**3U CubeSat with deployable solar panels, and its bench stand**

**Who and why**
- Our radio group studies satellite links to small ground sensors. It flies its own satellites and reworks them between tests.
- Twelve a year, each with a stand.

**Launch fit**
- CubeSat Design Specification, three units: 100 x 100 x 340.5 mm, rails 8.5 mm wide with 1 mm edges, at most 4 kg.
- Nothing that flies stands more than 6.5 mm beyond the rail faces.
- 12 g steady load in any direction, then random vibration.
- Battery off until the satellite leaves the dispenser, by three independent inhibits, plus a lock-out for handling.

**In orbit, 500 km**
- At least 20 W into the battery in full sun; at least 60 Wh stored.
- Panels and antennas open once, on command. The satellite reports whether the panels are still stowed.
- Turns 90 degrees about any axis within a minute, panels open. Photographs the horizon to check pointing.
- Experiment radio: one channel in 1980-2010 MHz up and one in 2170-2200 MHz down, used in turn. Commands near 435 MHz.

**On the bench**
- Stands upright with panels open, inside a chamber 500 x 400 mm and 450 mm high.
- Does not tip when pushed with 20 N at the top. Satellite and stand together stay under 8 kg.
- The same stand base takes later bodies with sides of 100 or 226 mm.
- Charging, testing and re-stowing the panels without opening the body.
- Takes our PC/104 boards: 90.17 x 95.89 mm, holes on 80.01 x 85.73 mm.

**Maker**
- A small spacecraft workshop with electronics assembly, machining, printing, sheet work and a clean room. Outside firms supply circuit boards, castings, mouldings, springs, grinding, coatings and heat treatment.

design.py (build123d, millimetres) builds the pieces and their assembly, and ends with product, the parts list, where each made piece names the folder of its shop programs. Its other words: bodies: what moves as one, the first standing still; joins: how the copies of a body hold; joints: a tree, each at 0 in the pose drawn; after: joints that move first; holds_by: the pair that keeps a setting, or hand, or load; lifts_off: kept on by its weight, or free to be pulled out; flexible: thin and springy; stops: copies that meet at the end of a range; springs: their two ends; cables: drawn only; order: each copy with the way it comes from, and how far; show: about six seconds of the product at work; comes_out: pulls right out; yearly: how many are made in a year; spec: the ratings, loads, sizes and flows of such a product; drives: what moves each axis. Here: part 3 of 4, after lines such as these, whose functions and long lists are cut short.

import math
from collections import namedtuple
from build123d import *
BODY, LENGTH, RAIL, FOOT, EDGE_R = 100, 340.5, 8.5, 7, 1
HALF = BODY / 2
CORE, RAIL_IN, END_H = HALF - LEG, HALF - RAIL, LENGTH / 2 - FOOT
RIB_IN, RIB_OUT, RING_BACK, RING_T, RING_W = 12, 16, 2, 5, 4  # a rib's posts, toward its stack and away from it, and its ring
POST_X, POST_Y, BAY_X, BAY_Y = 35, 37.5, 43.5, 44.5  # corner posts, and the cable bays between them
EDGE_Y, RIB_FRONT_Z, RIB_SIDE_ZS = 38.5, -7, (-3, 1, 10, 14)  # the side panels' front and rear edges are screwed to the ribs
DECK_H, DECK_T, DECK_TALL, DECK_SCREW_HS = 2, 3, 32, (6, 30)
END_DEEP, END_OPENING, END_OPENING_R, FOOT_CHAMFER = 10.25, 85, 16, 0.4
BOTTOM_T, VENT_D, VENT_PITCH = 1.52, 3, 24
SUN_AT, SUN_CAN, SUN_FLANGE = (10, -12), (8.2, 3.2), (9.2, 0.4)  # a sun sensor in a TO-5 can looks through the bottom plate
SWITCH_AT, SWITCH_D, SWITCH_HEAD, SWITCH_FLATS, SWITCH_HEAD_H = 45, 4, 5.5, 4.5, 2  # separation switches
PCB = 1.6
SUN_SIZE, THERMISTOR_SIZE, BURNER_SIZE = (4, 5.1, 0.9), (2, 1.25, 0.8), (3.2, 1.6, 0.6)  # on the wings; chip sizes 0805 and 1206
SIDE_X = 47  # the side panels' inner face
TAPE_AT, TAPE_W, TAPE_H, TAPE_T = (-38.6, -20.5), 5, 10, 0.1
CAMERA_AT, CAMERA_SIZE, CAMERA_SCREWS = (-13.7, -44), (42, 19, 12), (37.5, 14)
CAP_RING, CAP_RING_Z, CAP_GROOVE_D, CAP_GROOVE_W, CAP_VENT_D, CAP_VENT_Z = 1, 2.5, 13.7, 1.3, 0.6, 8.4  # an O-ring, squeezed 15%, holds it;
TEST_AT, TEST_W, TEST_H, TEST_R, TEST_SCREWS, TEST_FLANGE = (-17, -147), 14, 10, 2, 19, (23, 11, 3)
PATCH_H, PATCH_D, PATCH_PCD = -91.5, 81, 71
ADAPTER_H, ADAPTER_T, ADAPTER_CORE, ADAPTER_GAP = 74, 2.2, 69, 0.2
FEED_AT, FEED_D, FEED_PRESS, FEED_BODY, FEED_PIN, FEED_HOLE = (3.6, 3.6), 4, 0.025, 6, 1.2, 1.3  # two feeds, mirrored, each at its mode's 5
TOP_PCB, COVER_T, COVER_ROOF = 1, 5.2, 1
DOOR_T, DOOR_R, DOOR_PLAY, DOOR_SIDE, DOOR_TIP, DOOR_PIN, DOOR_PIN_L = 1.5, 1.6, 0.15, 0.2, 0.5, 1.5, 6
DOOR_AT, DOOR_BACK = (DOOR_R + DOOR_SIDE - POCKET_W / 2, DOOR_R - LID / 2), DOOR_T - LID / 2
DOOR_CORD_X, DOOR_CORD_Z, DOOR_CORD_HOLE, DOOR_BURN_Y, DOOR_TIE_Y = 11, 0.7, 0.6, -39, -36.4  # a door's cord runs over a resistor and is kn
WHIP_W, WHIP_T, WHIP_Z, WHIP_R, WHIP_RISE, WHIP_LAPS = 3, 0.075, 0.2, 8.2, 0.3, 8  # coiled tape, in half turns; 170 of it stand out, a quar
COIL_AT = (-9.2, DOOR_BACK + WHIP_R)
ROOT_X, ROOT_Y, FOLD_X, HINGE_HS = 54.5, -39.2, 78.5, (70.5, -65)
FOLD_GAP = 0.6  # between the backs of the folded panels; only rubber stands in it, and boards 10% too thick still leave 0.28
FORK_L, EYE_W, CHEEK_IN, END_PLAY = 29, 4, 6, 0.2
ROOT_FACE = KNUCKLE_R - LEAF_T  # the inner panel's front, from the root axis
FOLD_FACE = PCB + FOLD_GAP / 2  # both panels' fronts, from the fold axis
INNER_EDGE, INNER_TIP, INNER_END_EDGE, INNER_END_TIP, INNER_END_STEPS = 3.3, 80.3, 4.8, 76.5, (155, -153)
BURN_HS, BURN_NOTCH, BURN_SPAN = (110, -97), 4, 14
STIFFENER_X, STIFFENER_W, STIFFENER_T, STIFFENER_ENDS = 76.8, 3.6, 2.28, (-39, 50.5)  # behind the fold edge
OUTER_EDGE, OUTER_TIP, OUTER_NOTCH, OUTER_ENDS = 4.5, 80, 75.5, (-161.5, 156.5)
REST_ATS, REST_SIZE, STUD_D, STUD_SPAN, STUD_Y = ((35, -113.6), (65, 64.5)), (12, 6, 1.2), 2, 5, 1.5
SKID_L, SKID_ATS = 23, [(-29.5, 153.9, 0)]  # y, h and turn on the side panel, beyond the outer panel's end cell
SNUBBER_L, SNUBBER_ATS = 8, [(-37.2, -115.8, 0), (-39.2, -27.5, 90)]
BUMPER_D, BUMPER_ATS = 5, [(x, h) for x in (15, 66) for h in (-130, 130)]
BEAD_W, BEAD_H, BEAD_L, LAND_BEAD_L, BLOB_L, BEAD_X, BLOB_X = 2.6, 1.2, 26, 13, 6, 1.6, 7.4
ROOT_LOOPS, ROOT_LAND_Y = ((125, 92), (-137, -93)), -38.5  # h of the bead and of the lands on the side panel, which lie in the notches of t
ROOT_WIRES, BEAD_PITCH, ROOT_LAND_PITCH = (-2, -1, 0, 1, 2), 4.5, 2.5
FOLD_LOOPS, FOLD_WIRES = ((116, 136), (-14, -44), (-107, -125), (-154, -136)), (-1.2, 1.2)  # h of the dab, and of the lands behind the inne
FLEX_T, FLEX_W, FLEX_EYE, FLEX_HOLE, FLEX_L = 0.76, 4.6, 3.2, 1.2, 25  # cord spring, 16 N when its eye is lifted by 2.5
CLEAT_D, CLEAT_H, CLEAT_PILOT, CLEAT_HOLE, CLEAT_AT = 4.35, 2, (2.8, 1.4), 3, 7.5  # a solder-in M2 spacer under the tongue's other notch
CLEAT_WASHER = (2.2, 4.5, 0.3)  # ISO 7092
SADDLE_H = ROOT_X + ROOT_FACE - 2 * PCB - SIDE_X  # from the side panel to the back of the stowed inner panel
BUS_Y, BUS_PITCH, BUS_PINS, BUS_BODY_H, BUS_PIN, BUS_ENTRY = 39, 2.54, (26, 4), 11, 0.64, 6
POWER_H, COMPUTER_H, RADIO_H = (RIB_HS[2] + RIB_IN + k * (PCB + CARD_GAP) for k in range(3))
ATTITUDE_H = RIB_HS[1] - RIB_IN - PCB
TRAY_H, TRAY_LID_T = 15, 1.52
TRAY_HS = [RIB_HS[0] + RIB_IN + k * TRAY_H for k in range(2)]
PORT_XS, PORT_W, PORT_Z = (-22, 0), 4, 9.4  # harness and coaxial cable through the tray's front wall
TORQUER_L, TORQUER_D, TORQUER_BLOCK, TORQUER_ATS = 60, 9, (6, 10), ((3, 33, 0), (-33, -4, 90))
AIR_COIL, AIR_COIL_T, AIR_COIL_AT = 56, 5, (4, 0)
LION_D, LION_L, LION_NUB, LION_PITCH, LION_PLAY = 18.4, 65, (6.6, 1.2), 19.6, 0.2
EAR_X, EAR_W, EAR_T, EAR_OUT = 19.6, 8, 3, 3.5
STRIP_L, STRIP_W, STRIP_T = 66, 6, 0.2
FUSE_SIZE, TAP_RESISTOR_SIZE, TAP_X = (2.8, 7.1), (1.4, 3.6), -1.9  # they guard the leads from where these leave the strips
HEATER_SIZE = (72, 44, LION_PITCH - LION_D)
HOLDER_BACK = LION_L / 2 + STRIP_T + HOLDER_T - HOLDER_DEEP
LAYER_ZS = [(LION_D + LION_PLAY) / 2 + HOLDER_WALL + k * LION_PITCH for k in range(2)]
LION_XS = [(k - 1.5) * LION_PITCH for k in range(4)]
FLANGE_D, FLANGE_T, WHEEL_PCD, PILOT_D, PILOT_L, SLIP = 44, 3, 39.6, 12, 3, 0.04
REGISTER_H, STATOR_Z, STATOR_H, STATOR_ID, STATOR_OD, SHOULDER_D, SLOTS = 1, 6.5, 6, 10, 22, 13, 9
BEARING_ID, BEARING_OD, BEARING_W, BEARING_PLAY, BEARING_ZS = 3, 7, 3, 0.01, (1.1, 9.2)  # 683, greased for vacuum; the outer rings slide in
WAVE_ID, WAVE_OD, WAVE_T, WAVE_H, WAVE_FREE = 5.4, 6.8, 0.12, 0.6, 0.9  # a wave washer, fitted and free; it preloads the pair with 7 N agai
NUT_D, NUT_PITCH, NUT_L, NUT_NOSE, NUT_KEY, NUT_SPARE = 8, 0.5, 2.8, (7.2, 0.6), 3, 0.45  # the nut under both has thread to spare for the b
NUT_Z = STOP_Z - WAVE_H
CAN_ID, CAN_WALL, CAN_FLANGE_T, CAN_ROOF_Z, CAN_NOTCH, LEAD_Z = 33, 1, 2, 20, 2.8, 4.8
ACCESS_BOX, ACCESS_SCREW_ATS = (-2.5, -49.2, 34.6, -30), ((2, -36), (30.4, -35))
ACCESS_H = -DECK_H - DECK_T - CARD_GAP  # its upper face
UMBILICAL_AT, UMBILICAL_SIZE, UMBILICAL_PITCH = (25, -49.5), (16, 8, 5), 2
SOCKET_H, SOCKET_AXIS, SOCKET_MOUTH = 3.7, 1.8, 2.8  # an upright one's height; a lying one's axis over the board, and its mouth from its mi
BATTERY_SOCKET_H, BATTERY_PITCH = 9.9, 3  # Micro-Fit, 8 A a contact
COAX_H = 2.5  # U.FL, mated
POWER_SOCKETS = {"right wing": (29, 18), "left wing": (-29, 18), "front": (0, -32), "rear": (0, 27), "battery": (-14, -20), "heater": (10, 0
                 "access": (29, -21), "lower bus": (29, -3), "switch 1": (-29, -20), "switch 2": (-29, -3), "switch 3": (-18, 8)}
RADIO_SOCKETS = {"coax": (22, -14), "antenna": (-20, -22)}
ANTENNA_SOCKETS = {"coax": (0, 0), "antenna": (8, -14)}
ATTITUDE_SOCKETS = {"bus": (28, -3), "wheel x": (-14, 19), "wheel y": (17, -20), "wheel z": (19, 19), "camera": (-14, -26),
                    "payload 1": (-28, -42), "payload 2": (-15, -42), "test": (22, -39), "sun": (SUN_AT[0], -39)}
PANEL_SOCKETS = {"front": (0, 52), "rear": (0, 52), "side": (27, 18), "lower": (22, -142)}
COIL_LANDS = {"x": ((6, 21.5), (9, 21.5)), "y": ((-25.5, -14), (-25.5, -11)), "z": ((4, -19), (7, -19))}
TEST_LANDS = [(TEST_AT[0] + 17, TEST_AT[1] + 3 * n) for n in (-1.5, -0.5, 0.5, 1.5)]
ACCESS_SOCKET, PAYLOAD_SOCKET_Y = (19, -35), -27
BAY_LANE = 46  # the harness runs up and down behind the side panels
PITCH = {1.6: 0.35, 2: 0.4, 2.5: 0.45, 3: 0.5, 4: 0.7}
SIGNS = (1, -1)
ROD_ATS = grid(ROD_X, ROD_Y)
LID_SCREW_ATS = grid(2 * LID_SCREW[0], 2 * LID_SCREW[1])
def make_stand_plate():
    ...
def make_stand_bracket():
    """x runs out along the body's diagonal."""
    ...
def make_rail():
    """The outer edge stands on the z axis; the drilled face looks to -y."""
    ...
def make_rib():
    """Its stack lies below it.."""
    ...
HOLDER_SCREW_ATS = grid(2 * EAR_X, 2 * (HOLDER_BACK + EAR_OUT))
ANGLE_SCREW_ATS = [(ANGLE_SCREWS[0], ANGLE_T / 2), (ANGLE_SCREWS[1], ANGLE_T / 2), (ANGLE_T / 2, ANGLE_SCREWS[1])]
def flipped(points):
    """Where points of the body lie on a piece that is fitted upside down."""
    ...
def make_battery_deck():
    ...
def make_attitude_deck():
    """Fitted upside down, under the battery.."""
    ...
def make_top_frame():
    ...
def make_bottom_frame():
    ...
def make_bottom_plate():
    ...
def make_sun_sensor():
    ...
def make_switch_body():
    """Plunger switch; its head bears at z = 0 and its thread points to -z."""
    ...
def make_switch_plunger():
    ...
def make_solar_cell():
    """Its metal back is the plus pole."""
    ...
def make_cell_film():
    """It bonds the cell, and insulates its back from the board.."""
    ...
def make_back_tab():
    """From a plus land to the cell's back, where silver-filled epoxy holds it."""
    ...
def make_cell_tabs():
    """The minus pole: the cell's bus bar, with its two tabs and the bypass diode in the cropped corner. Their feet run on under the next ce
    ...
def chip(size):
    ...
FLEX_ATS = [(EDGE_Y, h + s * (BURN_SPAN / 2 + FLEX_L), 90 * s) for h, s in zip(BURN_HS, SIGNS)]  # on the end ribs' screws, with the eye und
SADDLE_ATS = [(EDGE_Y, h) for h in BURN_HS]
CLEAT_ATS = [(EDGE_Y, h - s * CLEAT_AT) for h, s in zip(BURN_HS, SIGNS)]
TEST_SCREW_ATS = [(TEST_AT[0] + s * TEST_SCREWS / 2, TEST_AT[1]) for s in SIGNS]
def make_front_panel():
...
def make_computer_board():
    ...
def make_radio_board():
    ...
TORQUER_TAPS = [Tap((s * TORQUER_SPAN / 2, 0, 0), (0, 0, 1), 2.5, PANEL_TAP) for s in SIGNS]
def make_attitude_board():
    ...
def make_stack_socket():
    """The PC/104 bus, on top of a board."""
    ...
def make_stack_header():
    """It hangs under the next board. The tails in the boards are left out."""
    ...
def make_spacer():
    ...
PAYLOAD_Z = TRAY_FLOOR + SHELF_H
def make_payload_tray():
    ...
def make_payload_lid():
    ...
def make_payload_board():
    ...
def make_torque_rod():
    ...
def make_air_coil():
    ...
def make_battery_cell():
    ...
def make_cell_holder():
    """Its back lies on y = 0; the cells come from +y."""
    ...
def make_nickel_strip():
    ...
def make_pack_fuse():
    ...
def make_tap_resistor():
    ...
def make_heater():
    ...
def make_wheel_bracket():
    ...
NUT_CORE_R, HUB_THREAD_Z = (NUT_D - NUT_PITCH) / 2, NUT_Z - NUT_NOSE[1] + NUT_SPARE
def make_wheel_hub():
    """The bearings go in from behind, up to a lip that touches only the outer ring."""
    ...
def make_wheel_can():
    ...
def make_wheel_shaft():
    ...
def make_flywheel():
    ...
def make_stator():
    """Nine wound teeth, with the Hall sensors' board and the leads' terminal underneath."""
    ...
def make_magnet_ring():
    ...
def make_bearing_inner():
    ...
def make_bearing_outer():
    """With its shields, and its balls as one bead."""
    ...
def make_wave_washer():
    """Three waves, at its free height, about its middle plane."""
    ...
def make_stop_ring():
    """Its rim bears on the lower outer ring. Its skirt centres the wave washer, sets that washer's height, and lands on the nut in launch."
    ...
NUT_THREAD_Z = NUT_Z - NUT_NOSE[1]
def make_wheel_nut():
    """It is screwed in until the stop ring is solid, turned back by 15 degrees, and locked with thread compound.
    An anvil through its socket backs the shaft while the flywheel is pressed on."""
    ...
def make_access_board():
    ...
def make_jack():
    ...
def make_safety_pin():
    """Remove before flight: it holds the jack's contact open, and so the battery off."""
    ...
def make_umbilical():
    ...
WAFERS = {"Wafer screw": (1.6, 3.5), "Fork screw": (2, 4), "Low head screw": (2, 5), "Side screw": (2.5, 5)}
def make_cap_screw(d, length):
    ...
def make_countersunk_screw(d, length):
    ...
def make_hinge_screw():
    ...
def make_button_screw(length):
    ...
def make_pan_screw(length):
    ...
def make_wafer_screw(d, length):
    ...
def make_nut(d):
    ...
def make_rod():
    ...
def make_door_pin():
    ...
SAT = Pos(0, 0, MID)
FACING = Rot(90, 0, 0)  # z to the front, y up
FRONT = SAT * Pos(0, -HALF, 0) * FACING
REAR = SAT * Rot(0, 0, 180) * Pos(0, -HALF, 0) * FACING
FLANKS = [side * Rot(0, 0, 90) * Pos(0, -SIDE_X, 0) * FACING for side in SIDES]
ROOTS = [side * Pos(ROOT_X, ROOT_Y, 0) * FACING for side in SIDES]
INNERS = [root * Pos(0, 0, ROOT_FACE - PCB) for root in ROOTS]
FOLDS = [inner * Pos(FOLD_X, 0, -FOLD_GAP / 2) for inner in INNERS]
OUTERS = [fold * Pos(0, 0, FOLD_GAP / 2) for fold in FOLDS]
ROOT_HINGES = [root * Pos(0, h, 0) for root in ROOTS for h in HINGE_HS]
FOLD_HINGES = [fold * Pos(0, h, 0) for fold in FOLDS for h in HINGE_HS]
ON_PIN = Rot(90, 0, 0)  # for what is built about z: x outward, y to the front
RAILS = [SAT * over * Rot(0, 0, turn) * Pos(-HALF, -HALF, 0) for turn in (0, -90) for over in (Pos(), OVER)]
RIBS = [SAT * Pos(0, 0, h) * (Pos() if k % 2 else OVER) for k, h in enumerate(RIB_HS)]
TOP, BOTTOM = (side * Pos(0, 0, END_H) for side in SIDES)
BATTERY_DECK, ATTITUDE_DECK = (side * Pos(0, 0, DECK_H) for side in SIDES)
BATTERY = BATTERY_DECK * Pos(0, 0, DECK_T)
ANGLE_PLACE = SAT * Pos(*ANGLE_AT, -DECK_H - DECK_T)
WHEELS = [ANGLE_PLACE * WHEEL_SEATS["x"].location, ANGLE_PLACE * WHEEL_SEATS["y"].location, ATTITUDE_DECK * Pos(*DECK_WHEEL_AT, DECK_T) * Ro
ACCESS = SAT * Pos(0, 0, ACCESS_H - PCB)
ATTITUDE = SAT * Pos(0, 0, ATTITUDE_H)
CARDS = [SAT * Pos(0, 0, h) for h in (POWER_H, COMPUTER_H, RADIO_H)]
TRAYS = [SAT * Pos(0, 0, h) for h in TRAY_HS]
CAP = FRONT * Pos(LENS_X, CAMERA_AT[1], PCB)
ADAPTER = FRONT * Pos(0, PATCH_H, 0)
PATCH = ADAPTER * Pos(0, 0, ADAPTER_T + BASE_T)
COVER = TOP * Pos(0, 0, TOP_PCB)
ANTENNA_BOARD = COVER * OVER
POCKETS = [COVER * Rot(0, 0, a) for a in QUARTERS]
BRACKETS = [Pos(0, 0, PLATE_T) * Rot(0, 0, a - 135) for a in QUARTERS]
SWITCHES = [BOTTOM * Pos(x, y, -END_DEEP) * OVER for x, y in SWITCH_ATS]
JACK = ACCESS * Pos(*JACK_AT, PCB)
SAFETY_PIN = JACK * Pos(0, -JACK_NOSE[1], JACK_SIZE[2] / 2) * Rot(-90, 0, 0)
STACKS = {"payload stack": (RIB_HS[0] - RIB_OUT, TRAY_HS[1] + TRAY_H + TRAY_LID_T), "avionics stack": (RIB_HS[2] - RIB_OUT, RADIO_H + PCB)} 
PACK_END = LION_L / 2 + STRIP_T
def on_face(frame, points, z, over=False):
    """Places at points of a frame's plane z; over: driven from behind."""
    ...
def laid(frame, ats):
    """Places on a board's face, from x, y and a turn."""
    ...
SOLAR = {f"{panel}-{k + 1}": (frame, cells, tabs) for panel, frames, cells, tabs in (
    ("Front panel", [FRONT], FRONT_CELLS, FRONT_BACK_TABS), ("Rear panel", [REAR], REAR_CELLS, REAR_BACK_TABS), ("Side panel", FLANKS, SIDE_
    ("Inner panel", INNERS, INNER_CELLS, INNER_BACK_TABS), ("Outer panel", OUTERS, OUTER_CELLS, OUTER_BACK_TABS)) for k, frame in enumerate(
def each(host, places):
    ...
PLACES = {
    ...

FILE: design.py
    "Stack nut": {**{f"{stack} {end}": on_face(SAT, ROD_ATS, h, end == "foot") for stack, hs in STACKS.items() for end, h in zip(("foot", "head"), hs)},
                  "Rib-2": on_face(RIBS[1], ROD_ATS, RIB_OUT)},
    "Spacer": {"Power board-1": on_face(CARDS[0], ROD_ATS, PCB), "Computer board-1": on_face(CARDS[1], ROD_ATS, PCB),
               "Access board-1": on_face(ACCESS, ACCESS_SCREW_ATS, PCB)},
    "Saddle": each("Side panel", [on_face(f, SADDLE_ATS, PCB) for f in FLANKS]),
    "Cord cleat": each("Side panel", [on_face(f, CLEAT_ATS, PCB) for f in FLANKS]),
    "Cleat washer": each("Side panel", [on_face(f, CLEAT_ATS, PCB + CLEAT_H) for f in FLANKS]),
    "Cleat screw": each("Side panel", [on_face(f, CLEAT_ATS, PCB + CLEAT_H + CLEAT_WASHER[2]) for f in FLANKS]),
    "Cord spring": each("Side panel", [laid(f, FLEX_ATS) for f in FLANKS]),
    "Skid": each("Side panel", [laid(f, SKID_ATS) for f in FLANKS]),
    "Snubber": each("Side panel", [laid(f, SNUBBER_ATS) for f in FLANKS]),
    "Land staking": each("Side panel", [on_face(f, [(ROOT_LAND_Y, h) for _, h in ROOT_LOOPS], PCB) for f in FLANKS]),
    "Rest pad": each("Outer panel", [on_face(p, REST_ATS, PCB) for p in OUTERS]),
    "Bumper": each("Inner panel", [on_face(p, BUMPER_ATS, 0) for p in INNERS]),
    "Root staking": each("Inner panel", [on_face(p, [(BEAD_X, h) for h, _ in ROOT_LOOPS], PCB) for p in INNERS]),
    "Fold staking": each("Outer panel", [laid(p, BLOB_ATS) for p in OUTERS]),
    "Battery cell": each("layer", [[BATTERY * Pos(x, s * LION_L / 2, z) * Rot(s * 90, 0, 0) for x in LION_XS] for z, s in zip(LAYER_ZS, SIGNS)]),
    "Nickel strip": each("layer", [on_face(BATTERY, [(0, s * (LION_L + STRIP_T) / 2) for s in SIGNS], z) for z in LAYER_ZS]),
    "Bearing inner ring": each("Wheel shaft", [[w * Pos(0, 0, z) for z in BEARING_ZS] for w in WHEELS]),
}
PLACES["Bearing outer ring"] = PLACES["Bearing inner ring"]


def places(piece):
    return [place for some in PLACES[piece].values() for place in some]


def on(piece, *hosts):
    """The names of the copies of a piece that sit on these hosts."""
    owners = [host for host, some in PLACES[piece].items() for _ in some]
    return [f"{piece}-{k + 1}" for k, host in enumerate(owners) if host in hosts]


def names(piece, count, first=1):
    return [f"{piece}-{k}" for k in range(first, first + count)]


def copies(part, spots):
    return [spot * part for spot in spots]


if __name__ == "__main__":
    assembly = Compound(children=[
        Pos() * make_stand_plate(),  # Stand plate-1
        *copies(make_stand_bracket(), BRACKETS),  # Stand bracket
        *copies(make_cap_screw(4, 12), places("Stand screw")),  # Stand screw
        *copies(make_rail(), RAILS),  # Rail
        *copies(make_countersunk_screw(2.5, 6), places("Rail screw")),  # Rail screw
        *copies(make_rib(), RIBS),  # Rib
        TOP * make_top_frame(),  # Top frame-1
        BOTTOM * make_bottom_frame(),  # Bottom frame-1
        BOTTOM * make_bottom_plate(),  # Bottom plate-1
        *copies(make_pan_screw(5), on_face(BOTTOM, LID_SCREW_ATS, BOTTOM_T)),  # Pan screw
        BOTTOM * Pos(-SUN_AT[0], SUN_AT[1]) * make_sun_sensor(),  # Sun sensor-1
        *copies(make_switch_body(), SWITCHES),  # Separation switch
        *copies(make_switch_plunger(), SWITCHES),  # Separation plunger
        FRONT * make_front_panel(),  # Front panel-1
        FRONT * make_lower_panel(),  # Lower panel-1
        REAR * make_rear_panel(),  # Rear panel-1
        *copies(make_side_panel(), FLANKS),  # Side panel
        *copies(make_inner_panel(), INNERS),  # Inner panel
        *copies(make_outer_panel(), OUTERS),  # Outer panel
        *copies(make_cell_film(), places("Cell film")),  # Cell film
        *copies(make_back_tab(), places("Back tab")),  # Back tab
        *copies(make_solar_cell(), places("Solar cell")),  # Solar cell
        *copies(make_cell_tabs(), places("Cell tabs")),  # Cell tabs
        *copies(chip(SUN_SIZE), places("Photodiode")),  # Photodiode
        *copies(chip(THERMISTOR_SIZE), places("Thermistor")),  # Thermistor
        *copies(chip(BURNER_SIZE), places("Burn resistor")),  # Burn resistor
        *copies(make_button_screw(5), places("Button screw")),  # Button screw
        *copies(make_wafer_screw(*WAFERS["Side screw"]), places("Side screw")),  # Side screw
        *copies(make_wafer_screw(*WAFERS["Low head screw"]), places("Low head screw")),  # Low head screw
        FRONT * Pos(*TAPE_AT, PCB) * make_tape(),  # Tape-1
        FRONT * Pos(*CAMERA_AT) * make_camera(),  # Camera-1
        CAP * make_lens_cap(),  # Lens cap-1
        CAP * Pos(0, 0, CAP_RING_Z) * make_cap_ring(),  # Cap ring-1
        FRONT * Pos(*TEST_AT) * make_test_socket(),  # Test socket-1
        *copies(make_pan_screw(4), on_face(FRONT, TEST_SCREW_ATS, PCB)),  # Socket screw
        ADAPTER * make_antenna_plate(),  # Antenna plate-1
        *copies(make_countersunk_screw(2.5, 5), on_face(ADAPTER, ADAPTER_SCREW_ATS, ADAPTER_T)),  # Plate screw
        ADAPTER * Pos(0, 0, ADAPTER_T) * make_antenna_base(),  # Antenna base-1
        PATCH * make_patch(),  # Patch-1
        *copies(make_feed(), on_face(ADAPTER, FEED_ATS, ADAPTER_T)),  # Feed
        *copies(make_button_screw(6), on_face(PATCH, BASE_SCREW_ATS, 0)),  # Base screw
        ANTENNA_BOARD * make_antenna_board(),  # Antenna board-1
        COVER * make_top_cover(),  # Top cover-1
        *copies(make_countersunk_screw(2, 10), on_face(COVER, LID_SCREW_ATS, COVER_T)),  # Cover screw
        *copies(make_tape_post(), [p * Pos(*TAPE_POST_AT) * Rot(0, 0, 90) for p in POCKETS]),  # Tape post
        *copies(make_whip(), [p * Pos(*COIL_AT, WHIP_Z) for p in POCKETS]),  # Tape antenna
        *copies(make_antenna_cup(), POCKETS),  # Antenna cup
        *copies(make_door(), [p * Pos(*DOOR_AT, DOOR_PLAY) for p in POCKETS]),  # Door
        *copies(make_door_pin(), on_face(COVER, DOOR_ATS, COVER_T - DOOR_PIN_L)),  # Door pin
        *copies(make_stiffener(), [p * Pos(STIFFENER_X, 0, -STIFFENER_T) for p in INNERS]),  # Stiffener
        *copies(make_root_fork(), [h * Rot(0, -90, 0) for h in ROOT_HINGES]),  # Root fork
        *copies(make_root_leaf(), ROOT_HINGES),  # Root leaf
        *copies(make_root_spring(), [h * ON_PIN for h in ROOT_HINGES]),  # Root spring
        *copies(make_fold_fork(), FOLD_HINGES),  # Fold fork
        *copies(make_fold_leaf(), FOLD_HINGES),  # Fold leaf
        *copies(make_fold_spring(), [h * ON_PIN for h in FOLD_HINGES]),  # Fold spring
        *copies(make_hinge_pin(), [h * ON_PIN for h in ROOT_HINGES + FOLD_HINGES]),  # Hinge pin
        *copies(make_wafer_screw(*WAFERS["Fork screw"]), places("Fork screw")),  # Fork screw
        *copies(make_wafer_screw(*WAFERS["Wafer screw"]), places("Wafer screw")),  # Wafer screw
        *copies(make_hinge_screw(), places("Hinge screw")),  # Hinge screw
        *copies(make_rest_pad(), places("Rest pad")),  # Rest pad
        *copies(make_bumper(), places("Bumper")),  # Bumper
        *copies(make_root_staking(), places("Root staking")),  # Root staking
        *copies(make_fold_staking(), places("Fold staking")),  # Fold staking
        *copies(make_land_staking(), places("Land staking")),  # Land staking
        *copies(make_cord_spring(), places("Cord spring")),  # Cord spring
        *copies(make_saddle(), places("Saddle")),  # Saddle
        *copies(make_cord_cleat(), places("Cord cleat")),  # Cord cleat
        *copies(make_cleat_washer(), places("Cleat washer")),  # Cleat washer
        *copies(make_cap_screw(2, 3), places("Cleat screw")),  # Cleat screw
        *copies(make_skid(), places("Skid")),  # Skid
        *copies(make_snubber(), places("Snubber")),  # Snubber
        *copies(make_rod(), places("Stack rod")),  # Stack rod
        *copies(make_nut(3), places("Stack nut")),  # Stack nut
        *copies(make_spacer(), places("Spacer")),  # Spacer
        CARDS[0] * make_power_board(),  # Power board-1
        CARDS[1] * make_computer_board(),  # Computer board-1
        CARDS[2] * make_radio_board(),  # Radio board-1
        *copies(make_stack_socket(), [c * Pos(0, BUS_Y, PCB) for c in CARDS[:2]]),  # Stack socket
        *copies(make_stack_header(), [c * Pos(0, BUS_Y) for c in CARDS[1:]]),  # Stack header
        *copies(make_payload_tray(), TRAYS),  # Payload tray
        *copies(make_payload_board(), [t * Pos(0, 0, PAYLOAD_Z) for t in TRAYS]),  # Payload board
        TRAYS[1] * Pos(0, 0, TRAY_H) * make_payload_lid(),  # Payload lid-1
        ATTITUDE * make_attitude_board(),  # Attitude board-1
        *copies(make_cap_screw(3, 35), on_face(ATTITUDE, ROD_ATS, 0, True)),  # Board screw
        *copies(make_torque_rod(), [ATTITUDE * Pos(x, y, PCB) * Rot(0, 0, a) for x, y, a in TORQUER_ATS]),  # Torque rod
        ATTITUDE * Pos(*AIR_COIL_AT) * make_air_coil(),  # Air coil-1
        BATTERY_DECK * make_battery_deck(),  # Battery deck-1
        *copies(make_cell_holder(), [BATTERY * Rot(0, 0, a) * Pos(0, -HOLDER_BACK) for a in (0, 180)]),  # Cell holder
        *copies(make_cap_screw(2.5, 6), on_face(BATTERY, HOLDER_SCREW_ATS, EAR_T)),  # Holder screw
        *copies(make_battery_cell(), places("Battery cell")),  # Battery cell
        *copies(make_nickel_strip(), places("Nickel strip")),  # Nickel strip
        BATTERY * Pos(0, -PACK_END, LAYER_ZS[0]) * FACING * make_pack_fuse(),  # Pack fuse-1
        BATTERY * Pos(TAP_X, PACK_END, LAYER_ZS[1]) * Rot(-90, 0, 0) * make_tap_resistor(),  # Tap resistor-1
        BATTERY * Pos(0, 0, sum(LAYER_ZS) / 2) * make_heater(),  # Battery heater-1
        ATTITUDE_DECK * make_attitude_deck(),  # Attitude deck-1
        ANGLE_PLACE * make_wheel_bracket(),  # Wheel bracket-1
        *copies(make_cap_screw(2.5, 8), on_face(ANGLE_PLACE, ANGLE_SCREW_ATS, DECK_T)),  # Cap screw
        *copies(make_wheel_hub(), WHEELS),  # Wheel hub
        *copies(make_stator(), [w * Pos(0, 0, STATOR_Z) for w in WHEELS]),  # Wheel stator
        *copies(make_magnet_ring(), [w * Pos(0, 0, STATOR_Z) for w in WHEELS]),  # Wheel rotor
        *copies(make_bearing_outer(), places("Bearing outer ring")),  # Bearing outer ring
        *copies(make_bearing_inner(), places("Bearing inner ring")),  # Bearing inner ring
        *copies(make_wave_washer(), [w * Pos(0, 0, NUT_Z + WAVE_H / 2) for w in WHEELS]),  # Wave washer
        *copies(make_stop_ring(), WHEELS),  # Stop ring
        *copies(make_wheel_nut(), WHEELS),  # Wheel nut
        *copies(make_wheel_shaft(), WHEELS),  # Wheel shaft
        *copies(make_flywheel(), WHEELS),  # Flywheel
        *copies(make_wheel_can(), WHEELS),  # Wheel can
        *copies(make_cap_screw(2, 8), places("Wheel screw")),  # Wheel screw
        ACCESS * make_access_board(),  # Access board-1
        *copies(make_cap_screw(3, 20), on_face(ACCESS, ACCESS_SCREW_ATS, 0, True)),  # Access screw
        JACK * make_jack(),  # Safety jack-1
        SAFETY_PIN * make_safety_pin(),  # Safety pin-1
        ACCESS * Pos(*UMBILICAL_AT, PCB) * make_umbilical(),  # Umbilical socket-1
    ])


def spot(frame, x=0, y=0, z=0):
    """A point of a frame, in the product's coordinates."""
    return [round(v, 3) for v in (frame * Pos(x, y, z)).position]


def way(frame, x=0, y=0, z=0):
    """A direction of a frame, in the product's coordinates."""
    return [round(v, 4) for v in ((frame * Pos(x, y, z)).position - frame.position).normalized()]


def cable(d, finish, frame, corners, bodies=("frame", "frame")):
    """A cable along straight runs between corners of a frame, each corner rounded as widely as its two runs allow, from six diameters away at most. The first half of its corners moves with the first body."""
    points = [Vector(*p) for p in corners]
    runs = [b - a for a, b in zip(points, points[1:])]
    room = [run.length / (1.05 if k in (0, len(runs) - 1) else 2.1) for k, run in enumerate(runs)]
    through = [(0, points[0], runs[0])]
    for k, corner in enumerate(points[1:-1]):
        reach = min(room[k], room[k + 1], 6 * d)
        through += [(k + 1, corner - runs[k].normalized() * reach, runs[k]), (k + 1, corner + runs[k + 1].normalized() * reach, runs[k + 1])]
    through.append((len(runs), points[-1], runs[-1]))
    return {"d": d, "finish": finish, "through": [[bodies[2 * k >= len(points)], spot(frame, *p), way(frame, *v)] for k, p, v in through]}


def harness(corners):
    """Two bundles side by side: the supply with its signals, and the returns."""
    points, bundles = [Vector(*p) for p in corners], []
    for s, finish in zip(SIGNS, (LOOM, RETURN)):
        aside = Vector(1, 1, 1) * s * HARNESS_GAP
        ends = [end + aside - run * aside.dot(run) for end, run in ((points[k], (points[k] - points[j]).normalized()) for k, j in ((0, 1), (-1, -2)))]
        bundles.append(cable(HARNESS_D, finish, SAT, [ends[0], *(p + aside for p in points[1:-1]), ends[1]]))
    return bundles


WINGS = ("right", "left")
WIRE_D, FOLD_WIRE_D, HARNESS_D, HARNESS_GAP, COAX_D, CORD_D = 0.7, 0.5, 1, 0.4, 1.2, 0.3
COAX_LOOP, COAX_LOOP_YS = 14, (-41, -38)  # each radio's coaxial cable makes a loop behind the antenna plate, which lets the patch come forward to be unplugged
RED, LOOM, RETURN, COAX, CORD = "#e8202c plastic", "#e9e4d6 plastic", "black plastic", "#b87a4a plastic", "white plastic"
UNDER_POWER, LOFT_H = POWER_H - SOCKET_H, 54  # the power board's sockets look down into the loft over the battery
OVER_ATTITUDE, UNDER_ATTITUDE, WELL_H = ATTITUDE_H + PCB + SOCKET_H, ATTITUDE_H - SOCKET_H, -57  # and the attitude board's up into the well under the wheels


def to_power(socket, h=LOFT_H):
    return [(*POWER_SOCKETS[socket], h), (*POWER_SOCKETS[socket], UNDER_POWER)]


def up_the_bay(sx, socket):
    return [(sx * BAY_LANE, POWER_SOCKETS[socket][1], LOFT_H), *to_power(socket)]


def to_attitude(socket):
    return [(*ATTITUDE_SOCKETS[socket], WELL_H), (*ATTITUDE_SOCKETS[socket], OVER_ATTITUDE)]


def to_antenna(socket, height):
    (x, y), = flipped([ANTENNA_SOCKETS[socket]])
    low, high = RADIO_H + PCB + height, END_H - height
    return [(*RADIO_SOCKETS[socket], low), (*RADIO_SOCKETS[socket], low + 18), (x, y, high - 18), (x, y, high)]


def fold_wire(k, h, land, n):
    """From its dab it dives through the gap, and runs along the axis to a land that lies on it: folding twists the wire, and changes its length by under 1%.."""
    gap, aside = (INNER_TIP - FOLD_X + OUTER_EDGE) / 2, math.copysign(0.3, n * (h - land))
    x, y = in_blob(h, -BEAD_W / 2, n)
    return cable(FOLD_WIRE_D, RED, FOLDS[k], [(x, y, FOLD_FACE + BEAD_H / 2), (gap + 0.6, y + 0.05 * (land - h), FOLD_FACE + 1.2),
                                              (gap + aside, h + n + 0.3 * (land - h), 0.6), (1.2 + aside, land + n - 0.2 * (land - h), -1.6), (0, land + n, FOLD_GAP / 2)],
                 (f"{WINGS[k]} outer", f"{WINGS[k]} inner"))

def wing_cables(k):
    """The wire loops over both hinge lines, the harness inside, and the two hold-down cords, whose melted ends stay on cleats and springs."""
    wing, sx = WINGS[k], SIGNS[k]
    loops = [cable(WIRE_D, RED, ROOTS[k], [(BEAD_X - BEAD_W / 2, h + BEAD_PITCH * n, ROOT_FACE + BEAD_H / 2), (-2.4, h + BEAD_PITCH * n + (land - h) * 0.2, 1.6),
                                           (-0.6, land + ROOT_LAND_PITCH * n - (land - h) * 0.05, 1.8), (BEAD_H - FORK_RISE, land + ROOT_LAND_PITCH * n, ROOT_Y - ROOT_LAND_Y)],
                   (f"{wing} inner", "frame")) for h, land in ROOT_LOOPS for n in ROOT_WIRES]
    loops += [fold_wire(k, h, land, n) for h, land in FOLD_LOOPS for n in FOLD_WIRES]
    lane, y, (socket_y, socket_h) = sx * (SIDE_X - SOCKET_AXIS), POWER_SOCKETS[f"{wing} wing"][1], PANEL_SOCKETS["side"]
    inside = harness([(lane, socket_y - SOCKET_MOUTH, sx * socket_h), (lane, y, sx * socket_h), (lane, y, LOFT_H), *to_power(f"{wing} wing")])
    cords = [cable(CORD_D, CORD, FLANKS[k], [(EDGE_Y, h + s * along, PCB + z) for along, z in path]) for h, s in zip(BURN_HS, SIGNS) for path in (
        [(CLEAT_D / 2 - CLEAT_AT, CLEAT_H - CORD_D / 2), (CLEAT_D / 2 - CLEAT_AT + 1, CLEAT_H), ((BURN_NOTCH - BURN_SPAN) / 2, SADDLE_H)],
        [(BURN_SPAN / 2 + FLEX_HOLE, FLEX_T), (BURN_SPAN / 2, SADDLE_H)])]
    return loops + inside + cords


def inside_cables():
    battery, front, rear = DECK_H + DECK_T, -HOLDER_BACK - 6, HOLDER_BACK + 6
    low, high = (battery + z for z in LAYER_ZS)
    heater, (bx, by), plug_h = battery + sum(LAYER_ZS) / 2, POWER_SOCKETS["battery"], POWER_H - BATTERY_SOCKET_H
    plus, minus = bx - BATTERY_PITCH, bx + BATTERY_PITCH
    switch_h, floor_h, switch_out = -END_H + END_DEEP + SWITCH_HEAD_H / 2, -146, SWITCH_AT - SWITCH_HEAD / 2
    harnesses = [
        [(0, SOCKET_H - HALF, PANEL_SOCKETS["front"][1]), *to_power("front", PANEL_SOCKETS["front"][1])],
        [(0, HALF - SOCKET_H, PANEL_SOCKETS["rear"][1]), *to_power("rear", PANEL_SOCKETS["rear"][1])],
        [(HEATER_SIZE[0] / 2, 4, heater), (BAY_X, 4, heater), (BAY_X, 4, LOFT_H - 4), *to_power("heater", LOFT_H - 4)],
        [(*ACCESS_SOCKET, ACCESS_H - PCB - SOCKET_H), (*ACCESS_SOCKET, -40), (BAY_LANE - 2, ACCESS_SOCKET[1] + 3, -40), (BAY_LANE, POWER_SOCKETS["access"][1], -30), *up_the_bay(1, "access")],
        [*to_attitude("bus")[::-1], (BAY_LANE, ATTITUDE_SOCKETS["bus"][1], WELL_H), *up_the_bay(1, "lower bus")],
        [(-SWITCH_AT, -switch_out, switch_h), (-SWITCH_AT, POWER_SOCKETS["switch 1"][1], switch_h), (-BAY_LANE, POWER_SOCKETS["switch 1"][1], floor_h + 10), *up_the_bay(-1, "switch 1")],
        [(SWITCH_AT, switch_out, switch_h), (SWITCH_AT, 30, switch_h), (-BAY_LANE, POWER_SOCKETS["switch 2"][1], floor_h), *up_the_bay(-1, "switch 2")],
        [(-SWITCH_AT, switch_out, switch_h), (-SWITCH_AT, POWER_SOCKETS["switch 3"][1], switch_h), (-BAY_LANE, POWER_SOCKETS["switch 3"][1], floor_h + 10), *up_the_bay(-1, "switch 3")],
        [(CAMERA_AT[0], CAMERA_SIZE[2] - HALF, CAMERA_AT[1]), (*ATTITUDE_SOCKETS["camera"], CAMERA_AT[1]), (*ATTITUDE_SOCKETS["camera"], OVER_ATTITUDE)],
        [(PANEL_SOCKETS["lower"][0], SOCKET_H - HALF, PANEL_SOCKETS["lower"][1]), (*ATTITUDE_SOCKETS["test"], PANEL_SOCKETS["lower"][1]), (*ATTITUDE_SOCKETS["test"], UNDER_ATTITUDE)],
        [(*SUN_AT, SUN_FLANGE[1] - END_H), (*SUN_AT, floor_h + 10), (*ATTITUDE_SOCKETS["sun"], floor_h + 10), (*ATTITUDE_SOCKETS["sun"], UNDER_ATTITUDE)],
        to_antenna("antenna", SOCKET_H),
    ]
    runs = [
        (1.6, RED, [(0, -PACK_END - FUSE_SIZE[1], low), (0, front - 4, low), (plus, front - 4, high), (plus, front - 4, LOFT_H - 3), (plus, by, LOFT_H - 3), (plus, by, plug_h)]),
        (1.6, RETURN, [(0, -PACK_END, high), (0, front, high), (minus, front, LOFT_H - 3), (minus, by, LOFT_H - 3), (minus, by, plug_h)]),
        (1.6, RED, [(0, PACK_END, low), (0, rear, low), (0, rear, high), (0, PACK_END, high)]),
        (WIRE_D, LOOM, [(TAP_X, PACK_END + TAP_RESISTOR_SIZE[1], high), (TAP_X, rear, high), (bx, rear, LOFT_H - 5), (bx, by, LOFT_H - 5), (bx, by, plug_h)]),  # centre tap, for the protector
        (COAX_D, COAX, to_antenna("coax", COAX_H)),
    ]
    for k, (tray, (feed_x, feed_h)) in enumerate(zip(TRAY_HS, FEED_ATS)):
        h, mouth, (x, y), lane = tray + PORT_Z, PAYLOAD_SOCKET_Y - SOCKET_MOUTH, ATTITUDE_SOCKETS[f"payload {k + 1}"], FEED_BODY / 2 - HALF - ADAPTER_T
        harnesses.append([(PORT_XS[0], mouth, h), (PORT_XS[0], y, h), (x, y, h + 11), (x, y, UNDER_ATTITUDE)])
        plug, aside, (out, back) = PATCH_H + feed_h - FEED_BODY, min(PORT_XS[1], feed_x) - COAX_LOOP, COAX_LOOP_YS
        loop = [(PORT_XS[1], out, h), (aside, out, h), (aside, back, h - COAX_LOOP), (feed_x, back, h - COAX_LOOP)]
        runs.append((COAX_D, COAX, [(PORT_XS[1], mouth, h), *loop, (feed_x, lane, plug - 4), (feed_x, lane, plug)]))
    for axis, wheel in zip("xyz", WHEELS):  # three phases and five wires for the Hall sensors to each motor
        leads = [spot(SAT.inverse() * wheel, r, 0, LEAD_Z) for r in (STATOR_OD / 2 - 1.5, FLANGE_D / 2 + (3.5 if axis == "z" else 7))]
        down = [(*leads[1][:2], WELL_H)] if axis == "z" else []
        runs.append((1.5, LOOM, [*leads, *down, *to_attitude(f"wheel {axis}")[axis == "x":]]))
    return [*(bundle for corners in harnesses for bundle in harness(corners)), *(cable(d, finish, SAT, corners) for d, finish, corners in runs)]


def flying_leads():
    """From the three torquers to the attitude board, and from the test socket to the lower panel."""
    rod_z, coil_z, socket_z = PCB + TORQUER_BLOCK[1] / 2, -AIR_COIL_T + 1, -TEST_FLANGE[2]
    paths = [*([(x, TORQUER_ATS[0][1] - TORQUER_D / 2, rod_z), (x, y, rod_z), (x, y, PCB)] for x, y in COIL_LANDS["x"]),
             *([(TORQUER_ATS[1][0] + TORQUER_D / 2, y, rod_z), (x, y, rod_z), (x, y, PCB)] for x, y in COIL_LANDS["y"]),
             *([(x, AIR_COIL_T - AIR_COIL / 2, coil_z), (x, y, coil_z), (x, y, 0)] for x, y in COIL_LANDS["z"])]
    tails = [[(TEST_AT[0] + 4, (h + TEST_AT[1]) / 2, socket_z), (TEST_AT[0] + 4, (h + TEST_AT[1]) / 2, socket_z - 4), (x, h, socket_z - 4), (x, h, 0)] for x, h in TEST_LANDS]
    return [*(cable(WIRE_D, LOOM, ATTITUDE, path) for path in paths), *(cable(WIRE_D, LOOM, FRONT, path) for path in tails)]


def door_cords():
    """Each holds its door shut against the coiled tape, until its resistor melts it."""
    z = DOOR_PLAY + DOOR_CORD_Z
    return [cable(CORD_D, CORD, pocket, [(DOOR_CORD_X, DOOR_BACK, z), (DOOR_CORD_X, DOOR_TIE_Y, z), (DOOR_CORD_X, DOOR_TIE_Y, -TOP_PCB)]) for pocket in POCKETS]


def put(what, side=None, travel=30):
    step = {"put": [what] if isinstance(what, str) else what}
    return {**step, "from": side, "travel": travel} if side else step


def group(name, *steps):
    return {"group": name, "steps": list(steps)}


Y, Z, FORE, BELOW = [0, 1, 0], [0, 0, 1], [0, -1, 0], [0, 0, -1]


def bond_cells(panel):
    """From the string's plus end, so that each cell comes down on the tabs that are soldered before it."""
    out = way(SOLAR[panel][0], z=1)
    return [*(put(on(piece, panel), out, 5) for piece in ("Back tab", "Cell film")), *(put(list(pair), out, 5) for pair in zip(on("Solar cell", panel), on("Cell tabs", panel)))]


def wheel_steps(k):
    n, out, back = k + 1, way(WHEELS[k], z=1), way(WHEELS[k], z=-1)
    low, high = map(list, zip(on("Bearing inner ring", f"Wheel shaft-{n}"), on("Bearing outer ring", f"Wheel shaft-{n}")))
    return [group(f"spindle {n}", put(f"Wheel shaft-{n}"), put(low, back, 6), put(high, out, 12)),
            group(f"rotor {n}", put(f"Flywheel-{n}"), put(f"Wheel rotor-{n}", back, 10)),
            group(f"wheel {n}", put(f"Wheel hub-{n}"), put(f"Wheel stator-{n}", out, 12), put(f"@spindle {n}", back, 24),
                  *(put(f"{piece}-{n}", back, 6) for piece in ("Stop ring", "Wave washer", "Wheel nut")), put(f"@rotor {n}", out, 16))]


def mount_wheel(k):
    out = way(WHEELS[k], z=1)
    return [put(f"@wheel {k + 1}", out, 55), put(f"Wheel can-{k + 1}", out, 55), put(on("Wheel screw", f"Wheel can-{k + 1}"), out, 12)]


def hinge_steps(kind, n, frame, pin):
    return group(f"{kind.lower()} hinge {n}", put(f"{kind} fork-{n}"), put(f"{kind} leaf-{n}", way(frame, x=1), 12),
                 put(f"{kind} spring-{n}", way(frame, z=-1), 10), put(f"Hinge pin-{pin}", way(frame, y=-1), FORK_L + 2))


def wing_steps(k):
    n, hinges, out, into = k + 1, (2 * k + 1, 2 * k + 2), way(FLANKS[k], z=1), way(FLANKS[k], z=-1)
    inner, outer, side = f"Inner panel-{n}", f"Outer panel-{n}", f"Side panel-{n}"
    return [*(hinge_steps("Root", m, ROOT_HINGES[m - 1], m) for m in hinges), *(hinge_steps("Fold", m, FOLD_HINGES[m - 1], m + 4) for m in hinges),
            group(f"outer panel {n}", put(outer), *(put(on(piece, outer), FORE, 5) for piece in ("Photodiode", "Thermistor", "Rest pad")), *bond_cells(outer)),
            group(f"wing {n}", put(inner), *(put(on(piece, inner), FORE, 5) for piece in ("Photodiode", "Thermistor", "Burn resistor")), *bond_cells(inner), put(on("Bumper", inner), Y, 5),
                  put(f"Stiffener-{n}", Y, 5), put(on("Wafer screw", f"Stiffener-{n}"), FORE, 5),
                  *(put(f"@fold hinge {m}", FORE, 10) for m in hinges), put(on("Hinge screw", *(f"Fold fork-{m}" for m in hinges)), Y, 5),
                  put(f"@outer panel {n}", Y, 10), put(on("Hinge screw", *(f"Fold leaf-{m}" for m in hinges)), Y, 5),
                  stake("Fold staking", outer)),  # once the fold wires are soldered at both ends
            group(f"side {n}", put(side), put(on("Cord cleat", side), out, 5), *bond_cells(side), *(put(on(piece, side), out, 5) for piece in ("Saddle", "Skid", "Snubber", "Cleat washer", "Cleat screw")),
                  *(put(f"@root hinge {m}", out, 10) for m in hinges), put(on("Fork screw", side), into, 8))]


def stake(piece, panel):
    return {"put": on(piece, panel), "in_place": "poured"}


def mount_wing(k):
    """The side panel comes with its ten root wires as loose tails. They are soldered to the mounted wing from the front, and only then are both ends staked."""
    n, out = k + 1, way(FLANKS[k], z=1)
    return [put(f"@side {n}", out, 20), *(put(on(piece, f"Side panel-{n}"), out, 8) for piece in ("Side screw", "Cord spring", "Low head screw")),
            {"put": [f"@wing {n}"], "path": [[0, 3, 0], [30 * out[0], 0, 0]]},
            put(on("Hinge screw", f"Root leaf-{2 * k + 1}", f"Root leaf-{2 * k + 2}"), Y, 5), stake("Root staking", f"Inner panel-{n}"), stake("Land staking", f"Side panel-{n}")]


def stack_start(stack, rib):
    return [put(rib), put(on("Stack rod", stack), Z, 40), put(on("Stack nut", f"{stack} foot"), BELOW, 6)]


def stack_end(stack):
    return put(on("Stack nut", f"{stack} head"), Z, 12)


def rail_steps(k):
    return [put(f"Rail-{k + 1}", way(RAILS[k], -1, -1), 20), put(on("Rail screw", f"Rail-{k + 1}"), way(RAILS[k], y=-1), 10)]


STAND_STEPS = [put("Stand plate-1"), put(names("Stand bracket", 4), Z, 10), put(names("Stand screw", 16), Z, 16)]
SATELLITE_STEPS = [
    *(step for k in range(3) for step in wheel_steps(k)),
    group("wheel pair", put("Wheel bracket-1"), *mount_wheel(0), *mount_wheel(1)),
    group("access board", put("Access board-1"), put(["Safety jack-1", "Umbilical socket-1"], Z, 10)),
    group("attitude unit", put("Attitude deck-1"), *mount_wheel(2), put("@wheel pair", BELOW, 55), put(names("Cap screw", 3), Z, 12),
          put(on("Spacer", "Access board-1"), BELOW, 50), put("@access board", BELOW, 40), put(names("Access screw", 2), BELOW, 25)),
    *(group(f"layer {n}", put(on("Battery cell", f"layer-{n}")), put(on("Nickel strip", f"layer-{n}"), Z, 20)) for n in (1, 2)),
    group("pack", put("Cell holder-1"), put("@layer 1", Y, 12), put("Battery heater-1", Z, 30), put("@layer 2", Y, 12), put("Cell holder-2", Y, 12),
          put("Pack fuse-1", FORE, 10), put("Tap resistor-1", Y, 10)),
    group("battery", put("Battery deck-1"), put("@pack", Z, 40), put(names("Holder screw", 4), Z, 10)),
    *(group(f"radio {n}", put(f"Payload tray-{n}"), put(f"Payload board-{n}", Z, 15), put(on("Button screw", f"Payload board-{n}"), Z, 12)) for n in (1, 2)),
    group("attitude board", put("Attitude board-1"), put(names("Torque rod", 2), Z, 10), put(on("Button screw", "Attitude board-1"), BELOW, 8), put("Air coil-1", BELOW, 10),
          put("Rib-2", Z, 40), put(names("Board screw", 4), BELOW, 40), put(on("Stack nut", "Rib-2"), Z, 8)),
    group("payload stack", *stack_start("payload stack", "Rib-1"), put("@radio 1", Z, 45), put("@radio 2", Z, 30), put("Payload lid-1", Z, 15), stack_end("payload stack")),
    group("power card", put("Power board-1"), put("Stack socket-1", Z, 10)),
    group("computer card", put("Computer board-1"), put("Stack socket-2", Z, 10), put("Stack header-1", BELOW, 10)),
    group("radio card", put("Radio board-1"), put("Stack header-2", BELOW, 10)),
    group("avionics stack", *stack_start("avionics stack", "Rib-3"), put("@power card", Z, 45), put(on("Spacer", "Power board-1"), Z, 45),
          put("@computer card", Z, 35), put(on("Spacer", "Computer board-1"), Z, 25), put("@radio card", Z, 20), stack_end("avionics stack")),
    group("bottom end", put("Bottom frame-1"), *(put([f"Separation switch-{n}", f"Separation plunger-{n}"], Z, 22) for n in (1, 2, 3)),
          put("Bottom plate-1", BELOW, 10), put(names("Pan screw", 4), BELOW, 8), put("Sun sensor-1", Z, 15)),
    group("top end", put("Top frame-1"), put("Antenna board-1", Z, 15), *(put(names(piece, 4), Z, 10) for piece in ("Tape post", "Tape antenna", "Antenna cup", "Door")),
          put("Top cover-1", Z, 10), put(names("Door pin", 4), Z, 8), put(names("Cover screw", 4), Z, 12)),
    group("patch antenna", put("Antenna base-1"), put(names("Feed", 2), Y, 12), put("Patch-1", FORE, 10), put(on("Wafer screw", "Patch-1"), FORE, 8)),
    group("front", put("Front panel-1"), *bond_cells("Front panel-1"), put("Tape-1", FORE, 5), put("Camera-1", Y, 15), put(on("Wafer screw", "Camera-1"), FORE, 5)),
    group("lower front", put("Lower panel-1"), put("Test socket-1", Y, 8), put(names("Socket screw", 2), FORE, 6)),
    group("cap", put("Lens cap-1"), put("Cap ring-1", Y, 8)),
    group("rear", put("Rear panel-1"), *bond_cells("Rear panel-1")),
    *wing_steps(0), *wing_steps(1),
    group("satellite", put("Rail-1"), *(put(f"@{unit}", [1, 1, 0], 20) for unit in ("payload stack", "attitude board", "attitude unit", "battery")), put("@avionics stack", Z, 120),
          put("Rib-4", [1, 1, 0], 20), put("@bottom end", BELOW, 20), put("@top end", [1, 1, 0], 20), rail_steps(0)[1], *rail_steps(1), *rail_steps(2), *rail_steps(3),
          put("@front", FORE, 25), put("@lower front", FORE, 15), put(on("Button screw", "Front panel-1", "Lower panel-1"), FORE, 8),
          put("Antenna plate-1", FORE, 15), put(names("Plate screw", 4), FORE, 8), put("@patch antenna", FORE, 15), put(names("Base screw", 4), FORE, 12),
          put("@rear", Y, 15), put(on("Button screw", "Rear panel-1"), Y, 8),
          *mount_wing(0), *mount_wing(1), put("@cap", FORE, 12), put("Safety pin-1", FORE, 18)),
]


def fitted(steps):
    """The names of all copies that these steps put in."""
    return [name for step in steps for name in (fitted(step["steps"]) if "group" in step else step["put"]) if not name.startswith("@")]


ON_WINGS = ("Solar cell", "Cell tabs", "Cell film", "Back tab", "Photodiode", "Thermistor")


def wing_bodies(k):
    n, hinges = k + 1, (2 * k + 1, 2 * k + 2)
    inner, outer = f"Inner panel-{n}", f"Outer panel-{n}"
    inner_metal = [f"{piece}-{m}" for piece in ("Root leaf", "Fold fork") for m in hinges] + [f"Stiffener-{n}"]
    outer_metal = [f"Fold leaf-{m}" for m in hinges]
    return {f"{WINGS[k]} inner": [inner, *inner_metal, *(c for p in ("Hinge screw", "Wafer screw") for c in on(p, *inner_metal)), *(c for p in (*ON_WINGS, "Burn resistor", "Bumper", "Root staking") for c in on(p, inner)),
                                  *(f"Fold spring-{m}" for m in hinges), *(f"Hinge pin-{m + 4}" for m in hinges)],
            f"{WINGS[k]} outer": [outer, *outer_metal, *on("Hinge screw", *outer_metal), *(c for p in (*ON_WINGS, "Rest pad", "Fold staking") for c in on(p, outer))]}


MOVING = {**wing_bodies(0), **wing_bodies(1),
          **{f"rotor {axis}": [f"Wheel shaft-{n}", f"Flywheel-{n}", f"Wheel rotor-{n}", *on("Bearing inner ring", f"Wheel shaft-{n}")] for n, axis in enumerate("xyz", 1)},
          **{f"door {n}": [f"Door-{n}"] for n in (1, 2, 3, 4)}, **{f"plunger {n}": [f"Separation plunger-{n}"] for n in (1, 2, 3)}, "safety pin": ["Safety pin-1"], "cap": ["Lens cap-1", "Cap ring-1"]}


def stuck(piece, how):
    return [[copy, host, how] for host in PLACES[piece] for copy in on(piece, host)]


def cell_joins(panel):
    """Each cell is stuck to its film, and its back with silver-filled epoxy to its back tabs or to the front tabs of the cell before it."""
    (_, cells, tabs), backs, fronts = SOLAR[panel], iter(on("Back tab", panel)), on("Cell tabs", panel)
    return [[cell, other, "glue"] for k, (cell, film, (_, h, _)) in enumerate(zip(on("Solar cell", panel), on("Cell film", panel), cells))
            for other in (film, *([next(backs) for _ in tabs[h]] if h in tabs else [fronts[k - 1]]))]


def springs(kind, hinges, legs, bodies):
    tips = [tip for _, tip in spring_legs(legs)]
    return [{"copy": f"{kind} spring-{m + 1}", "from": [bodies(WINGS[m // 2])[0], spot(h * ON_PIN, *tips[0])], "to": [bodies(WINGS[m // 2])[1], spot(h * ON_PIN, *tips[1])]} for m, h in enumerate(hinges)]


def made(folder, material, finish, **more):
    return {"folder": folder, "material": material, "finish": finish, **more}


def threads(taps):
    return [{"male": False, "d": t.d, "pitch": PITCH[t.d], "from": list(t.at), "to": list(Vector(t.at) + Vector(t.along) * t.depth)} for t in taps]


ALLOY, STRONG, STEEL = "aluminium 6061-T6", "aluminium 7075-T6", "stainless steel 303"
BLACK, GREY, RED_BOARD, GREEN_BOARD = "#1b1b1e anodised aluminium", "#aeaca2 anodised aluminium", "#d23c1c plastic", "#2f7a48 plastic"
CELL = "triple-junction GaAs solar cell 69 x 40 with cover glass, tabs and bypass diode, 2.4 V 0.45 A"
MOTOR = "frameless brushless outrunner motor 25 x 6 with three Hall sensors, 7.2 V, 1 mN m, 2 mN m peak, 7000 rpm"
SWITCH = "plunger limit switch M4 x 17, normally closed, 24 V 20 mA"

product = {
    "name": "3U CubeSat with deployable solar wings, on its stand",
    "yearly": 12,
    "pieces": {
        "Stand plate": made("stand_plate", ALLOY, "#2b2b2e anodised aluminium", inside="aluminium"),
        "Stand bracket": made("stand_bracket", "PA12", "#3a3b3e plastic"),
        "Rail": made("rail", STRONG, BLACK, inside="aluminium"),
        "Top frame": made("top_frame", ALLOY, BLACK),
        "Bottom frame": made("bottom_frame", ALLOY, BLACK),
        "Rib": made("rib", ALLOY, "aluminium"),
        "Battery deck": made("battery_deck", ALLOY, "aluminium"),
        "Attitude deck": made("attitude_deck", ALLOY, "aluminium"),
        "Bottom plate": made("bottom_plate", ALLOY, "aluminium"),
        "Top cover": made("top_cover", ALLOY, "aluminium"),
        "Door": made("door", "acetal (POM)", "#e4e4e2 plastic"),
        "Antenna cup": made("antenna_cup", "acetal (POM)", "#e4e4e2 plastic"),
        "Tape post": made("tape_post", "brass C360", "brass"),
        "Antenna plate": made("antenna_plate", ALLOY, "aluminium"),
        "Antenna base": made("antenna_base", ALLOY, "aluminium"),
        "Lens cap": made("lens_cap", "acetal (POM)", "black plastic"),
        "Safety pin": made("safety_pin", "acetal (POM)", "black plastic"),
        "Root fork": made("root_fork", STRONG, GREY),
        "Root leaf": made("root_leaf", STRONG, GREY),
        "Fold fork": made("fold_fork", STRONG, GREY),
        "Fold leaf": made("fold_leaf", STRONG, GREY),
        "Hinge pin": made("hinge_pin", STEEL, "stainless steel"),
        "Root spring": made("root_spring", "stainless spring steel 301", "stainless steel"),
        "Fold spring": made("fold_spring", "stainless spring steel 301", "stainless steel"),
        "Cord spring": made("cord_spring", "stainless spring steel 301", "stainless steel"),
        "Saddle": made("saddle", ALLOY, "aluminium"),
        "Skid": made("skid", ALLOY, GREY),
        "Snubber": made("snubber", ALLOY, GREY),
        "Stiffener": made("stiffener", STRONG, "aluminium"),
        "Rest pad": made("rest_pad", "brass C360", "silver"),
        "Spacer": made("spacer", ALLOY, "aluminium"),
        "Payload tray": made("payload_tray", ALLOY, "aluminium"),
        "Payload lid": made("payload_lid", ALLOY, "aluminium"),
        "Cell holder": made("cell_holder", "PA12", "#3a3b3e plastic"),
        "Wheel bracket": made("wheel_bracket", ALLOY, "aluminium"),
        "Wheel hub": made("wheel_hub", ALLOY, "aluminium", threads=[{"male": False, "d": NUT_D, "pitch": NUT_PITCH, "from": [0, 0, -PILOT_L], "to": [0, 0, HUB_THREAD_Z]}]),
        "Wheel nut": made("wheel_nut", STEEL, "stainless steel", threads=[{"male": True, "d": NUT_D, "pitch": NUT_PITCH, "from": [0, 0, NUT_THREAD_Z], "to": [0, 0, NUT_Z - NUT_L]}]),
        "Stop ring": made("stop_ring", STEEL, "stainless steel"),
        "Wheel can": made("wheel_can", ALLOY, "aluminium"),
        "Wheel shaft": made("wheel_shaft", STEEL, "stainless steel"),
        "Flywheel": made("flywheel", "stainless steel 420", "stainless steel"),
        "Front panel": made("front_panel", "FR4", RED_BOARD),
        "Lower panel": made("lower_panel", "FR4", RED_BOARD),
        "Rear panel": made("rear_panel", "FR4", RED_BOARD),
        "Side panel": made("side_panel", "FR4", RED_BOARD),
        "Inner panel": made("inner_panel", "FR4", RED_BOARD),
        "Outer panel": made("outer_panel", "FR4", RED_BOARD),
        "Patch": made("patch", "FR4", "white plastic"),
        "Antenna board": made("antenna_board", "FR4", GREEN_BOARD),
        "Power board": made("power_board", "FR4", GREEN_BOARD),
        "Computer board": made("computer_board", "FR4", GREEN_BOARD),
        "Radio board": made("radio_board", "FR4", GREEN_BOARD),
        "Attitude board": made("attitude_board", "FR4", GREEN_BOARD),
        "Payload board": made("payload_board", "FR4", GREEN_BOARD),
        "Access board": made("access_board", "FR4", GREEN_BOARD),
        "Solar cell": {"bought": CELL, "material": "glass", "finish": "#0c0c12 plastic", "grams": 2.3},
        "Cell tabs": {"bought": CELL, "material": "silver", "finish": "silver", "grams": 0.15},
        "Cell film": {"bought": "double-sided polyimide tape 0.1, low outgassing, cut to the cell", "material": "polyimide", "finish": "#c98a12 plastic", "grams": 0.33},
        "Back tab": {"bought": "silver interconnect ribbon 7 x 0.1", "material": "silver", "finish": "silver", "grams": 0.02},
        "Photodiode": {"bought": "silicon photodiode SFH 2201, surface mount", "material": "epoxy resin", "finish": "#4c4650 plastic", "grams": 0.04},
        "Thermistor": {"bought": "chip thermistor 0805, 10 kohm NTC", "material": "ceramic", "finish": "#4c4650 plastic", "grams": 0.01},
        "Burn resistor": {"bought": "chip resistor 1206 on aluminium nitride, 30 ohm 2 W", "material": "ceramic", "finish": "#cfdcec plastic", "grams": 0.01},
        "Battery cell": {"bought": "lithium-ion cell 18650, 3.6 V 2.6 Ah, with PTC and vent", "material": "steel DC01", "finish": "#3f8f5a paint", "grams": 46},
        "Nickel strip": {"bought": "nickel-plated steel battery strip 0.2 x 6", "material": "steel DC01", "finish": "nickel", "grams": 0.7},
        "Pack fuse": {"bought": "solder-in fuse 2.8 x 7.1, 7 A 32 V", "material": "ceramic", "finish": "#3f8f5a plastic", "grams": 0.2},
        "Tap resistor": {"bought": "MELF resistor 0204, 330 ohm 0.25 W", "material": "ceramic", "finish": "#5a7fb0 plastic", "grams": 0.02},
        "Sun sensor": {"bought": "silicon photodiode 7 mm2 in a TO-5 can, insulated from its case", "material": "steel DC01", "finish": "nickel", "grams": 0.9},
        "Battery heater": {"bought": "silicone heating mat 7.2 V 3 W with two thermistors, thermostat and thermal fuse", "material": "silicone", "finish": "#c8641e rubber", "grams": 6},
        "Wheel stator": {"bought": MOTOR, "material": "electrical steel M270-35A", "finish": "copper", "grams": 11},
        "Wheel rotor": {"bought": MOTOR, "material": "neodymium", "finish": "nickel", "grams": 4},
        "Bearing inner ring": {"bought": "BEARING 683"},
        "Bearing outer ring": {"bought": "BEARING 683"},
        "Wave washer": {"bought": "wave spring washer for bearing 683, 6.8 x 5.4 x 0.12, 7 N", "material": "spring steel", "finish": "bright steel", "grams": 0.01, "flexible": True},
        "Torque rod": {"bought": "magnetorquer rod 60 x 9, 0.2 A m2, 5 V 0.2 W", "material": "copper", "finish": "copper", "grams": 28, "threads": threads(TORQUER_TAPS)},
        "Air coil": {"bought": "air-core magnetorquer 56 x 56, 0.12 A m2, 5 V 0.5 W", "material": "copper", "finish": "copper", "grams": 30},
        "Stack socket": {"bought": "PC/104 socket, 4 x 26 ways, 11 high", "material": "PBT-GF30", "finish": "black plastic", "grams": 11},
        "Stack header": {"bought": "PC/104 pin header, 4 x 26 ways", "material": "PBT-GF30", "finish": "black plastic", "grams": 5},
        "Camera": {"bought": "horizon camera module with M12 lens, 3.3 V 0.3 W", "material": ALLOY, "finish": BLACK, "grams": 24, "threads": threads(CAMERA_TAPS)},
        "Test socket": {"bought": "miniature flanged socket, 10 ways, gold plated", "material": "brass", "finish": "gold", "grams": 3, "threads": threads(TEST_TAPS)},
        "Umbilical socket": {"bought": "right-angle board socket, 12 ways, 2 A", "material": "PBT-GF30", "finish": "black plastic", "inside": "gold", "grams": 1.2},
        "Safety jack": {"bought": "jack socket for boards 3.5 mm, with break contact", "material": "PA6-GF30", "finish": "black plastic", "grams": 0.4},
        "Separation switch": {"bought": SWITCH, "material": STEEL, "finish": "stainless steel", "grams": 1.6,
                              "threads": [{"male": True, "d": SWITCH_D, "pitch": PITCH[SWITCH_D], "from": [0, 0, 0], "to": [0, 0, -FOOT - END_DEEP]}]},
        "Separation plunger": {"bought": SWITCH, "material": STEEL, "finish": "stainless steel", "grams": 0.1},
        "Feed": {"bought": "right-angle press-in coaxial feed, 50 ohm, barrel 4 x 1.5", "material": "brass", "finish": "gold", "grams": 2},
        "Tape antenna": {"bought": "beryllium copper tape spring 3 x 0.075, 186 long", "material": "beryllium copper", "finish": "copper", "grams": 0.4, "flexible": True},
        "Tape": {"bought": "polyimide tape 10 mm", "material": "polyimide", "finish": "#c98a12 plastic", "grams": 0.01},
        "Root staking": {"bought": "epoxy resin for staking, long bead", "material": "epoxy resin", "finish": "#8d8b90 plastic", "grams": 0.1},
        "Land staking": {"bought": "epoxy resin for staking, short bead", "material": "epoxy resin", "finish": "#8d8b90 plastic", "grams": 0.05},
        "Fold staking": {"bought": "epoxy resin for staking, dab", "material": "epoxy resin", "finish": "#8d8b90 plastic", "grams": 0.02},
        "Cord cleat": {"bought": "solder-in round spacer M2 x 2, threaded through, tin plated", "material": "brass", "finish": "tin", "grams": 0.25, "threads": threads([CLEAT_TAP])},
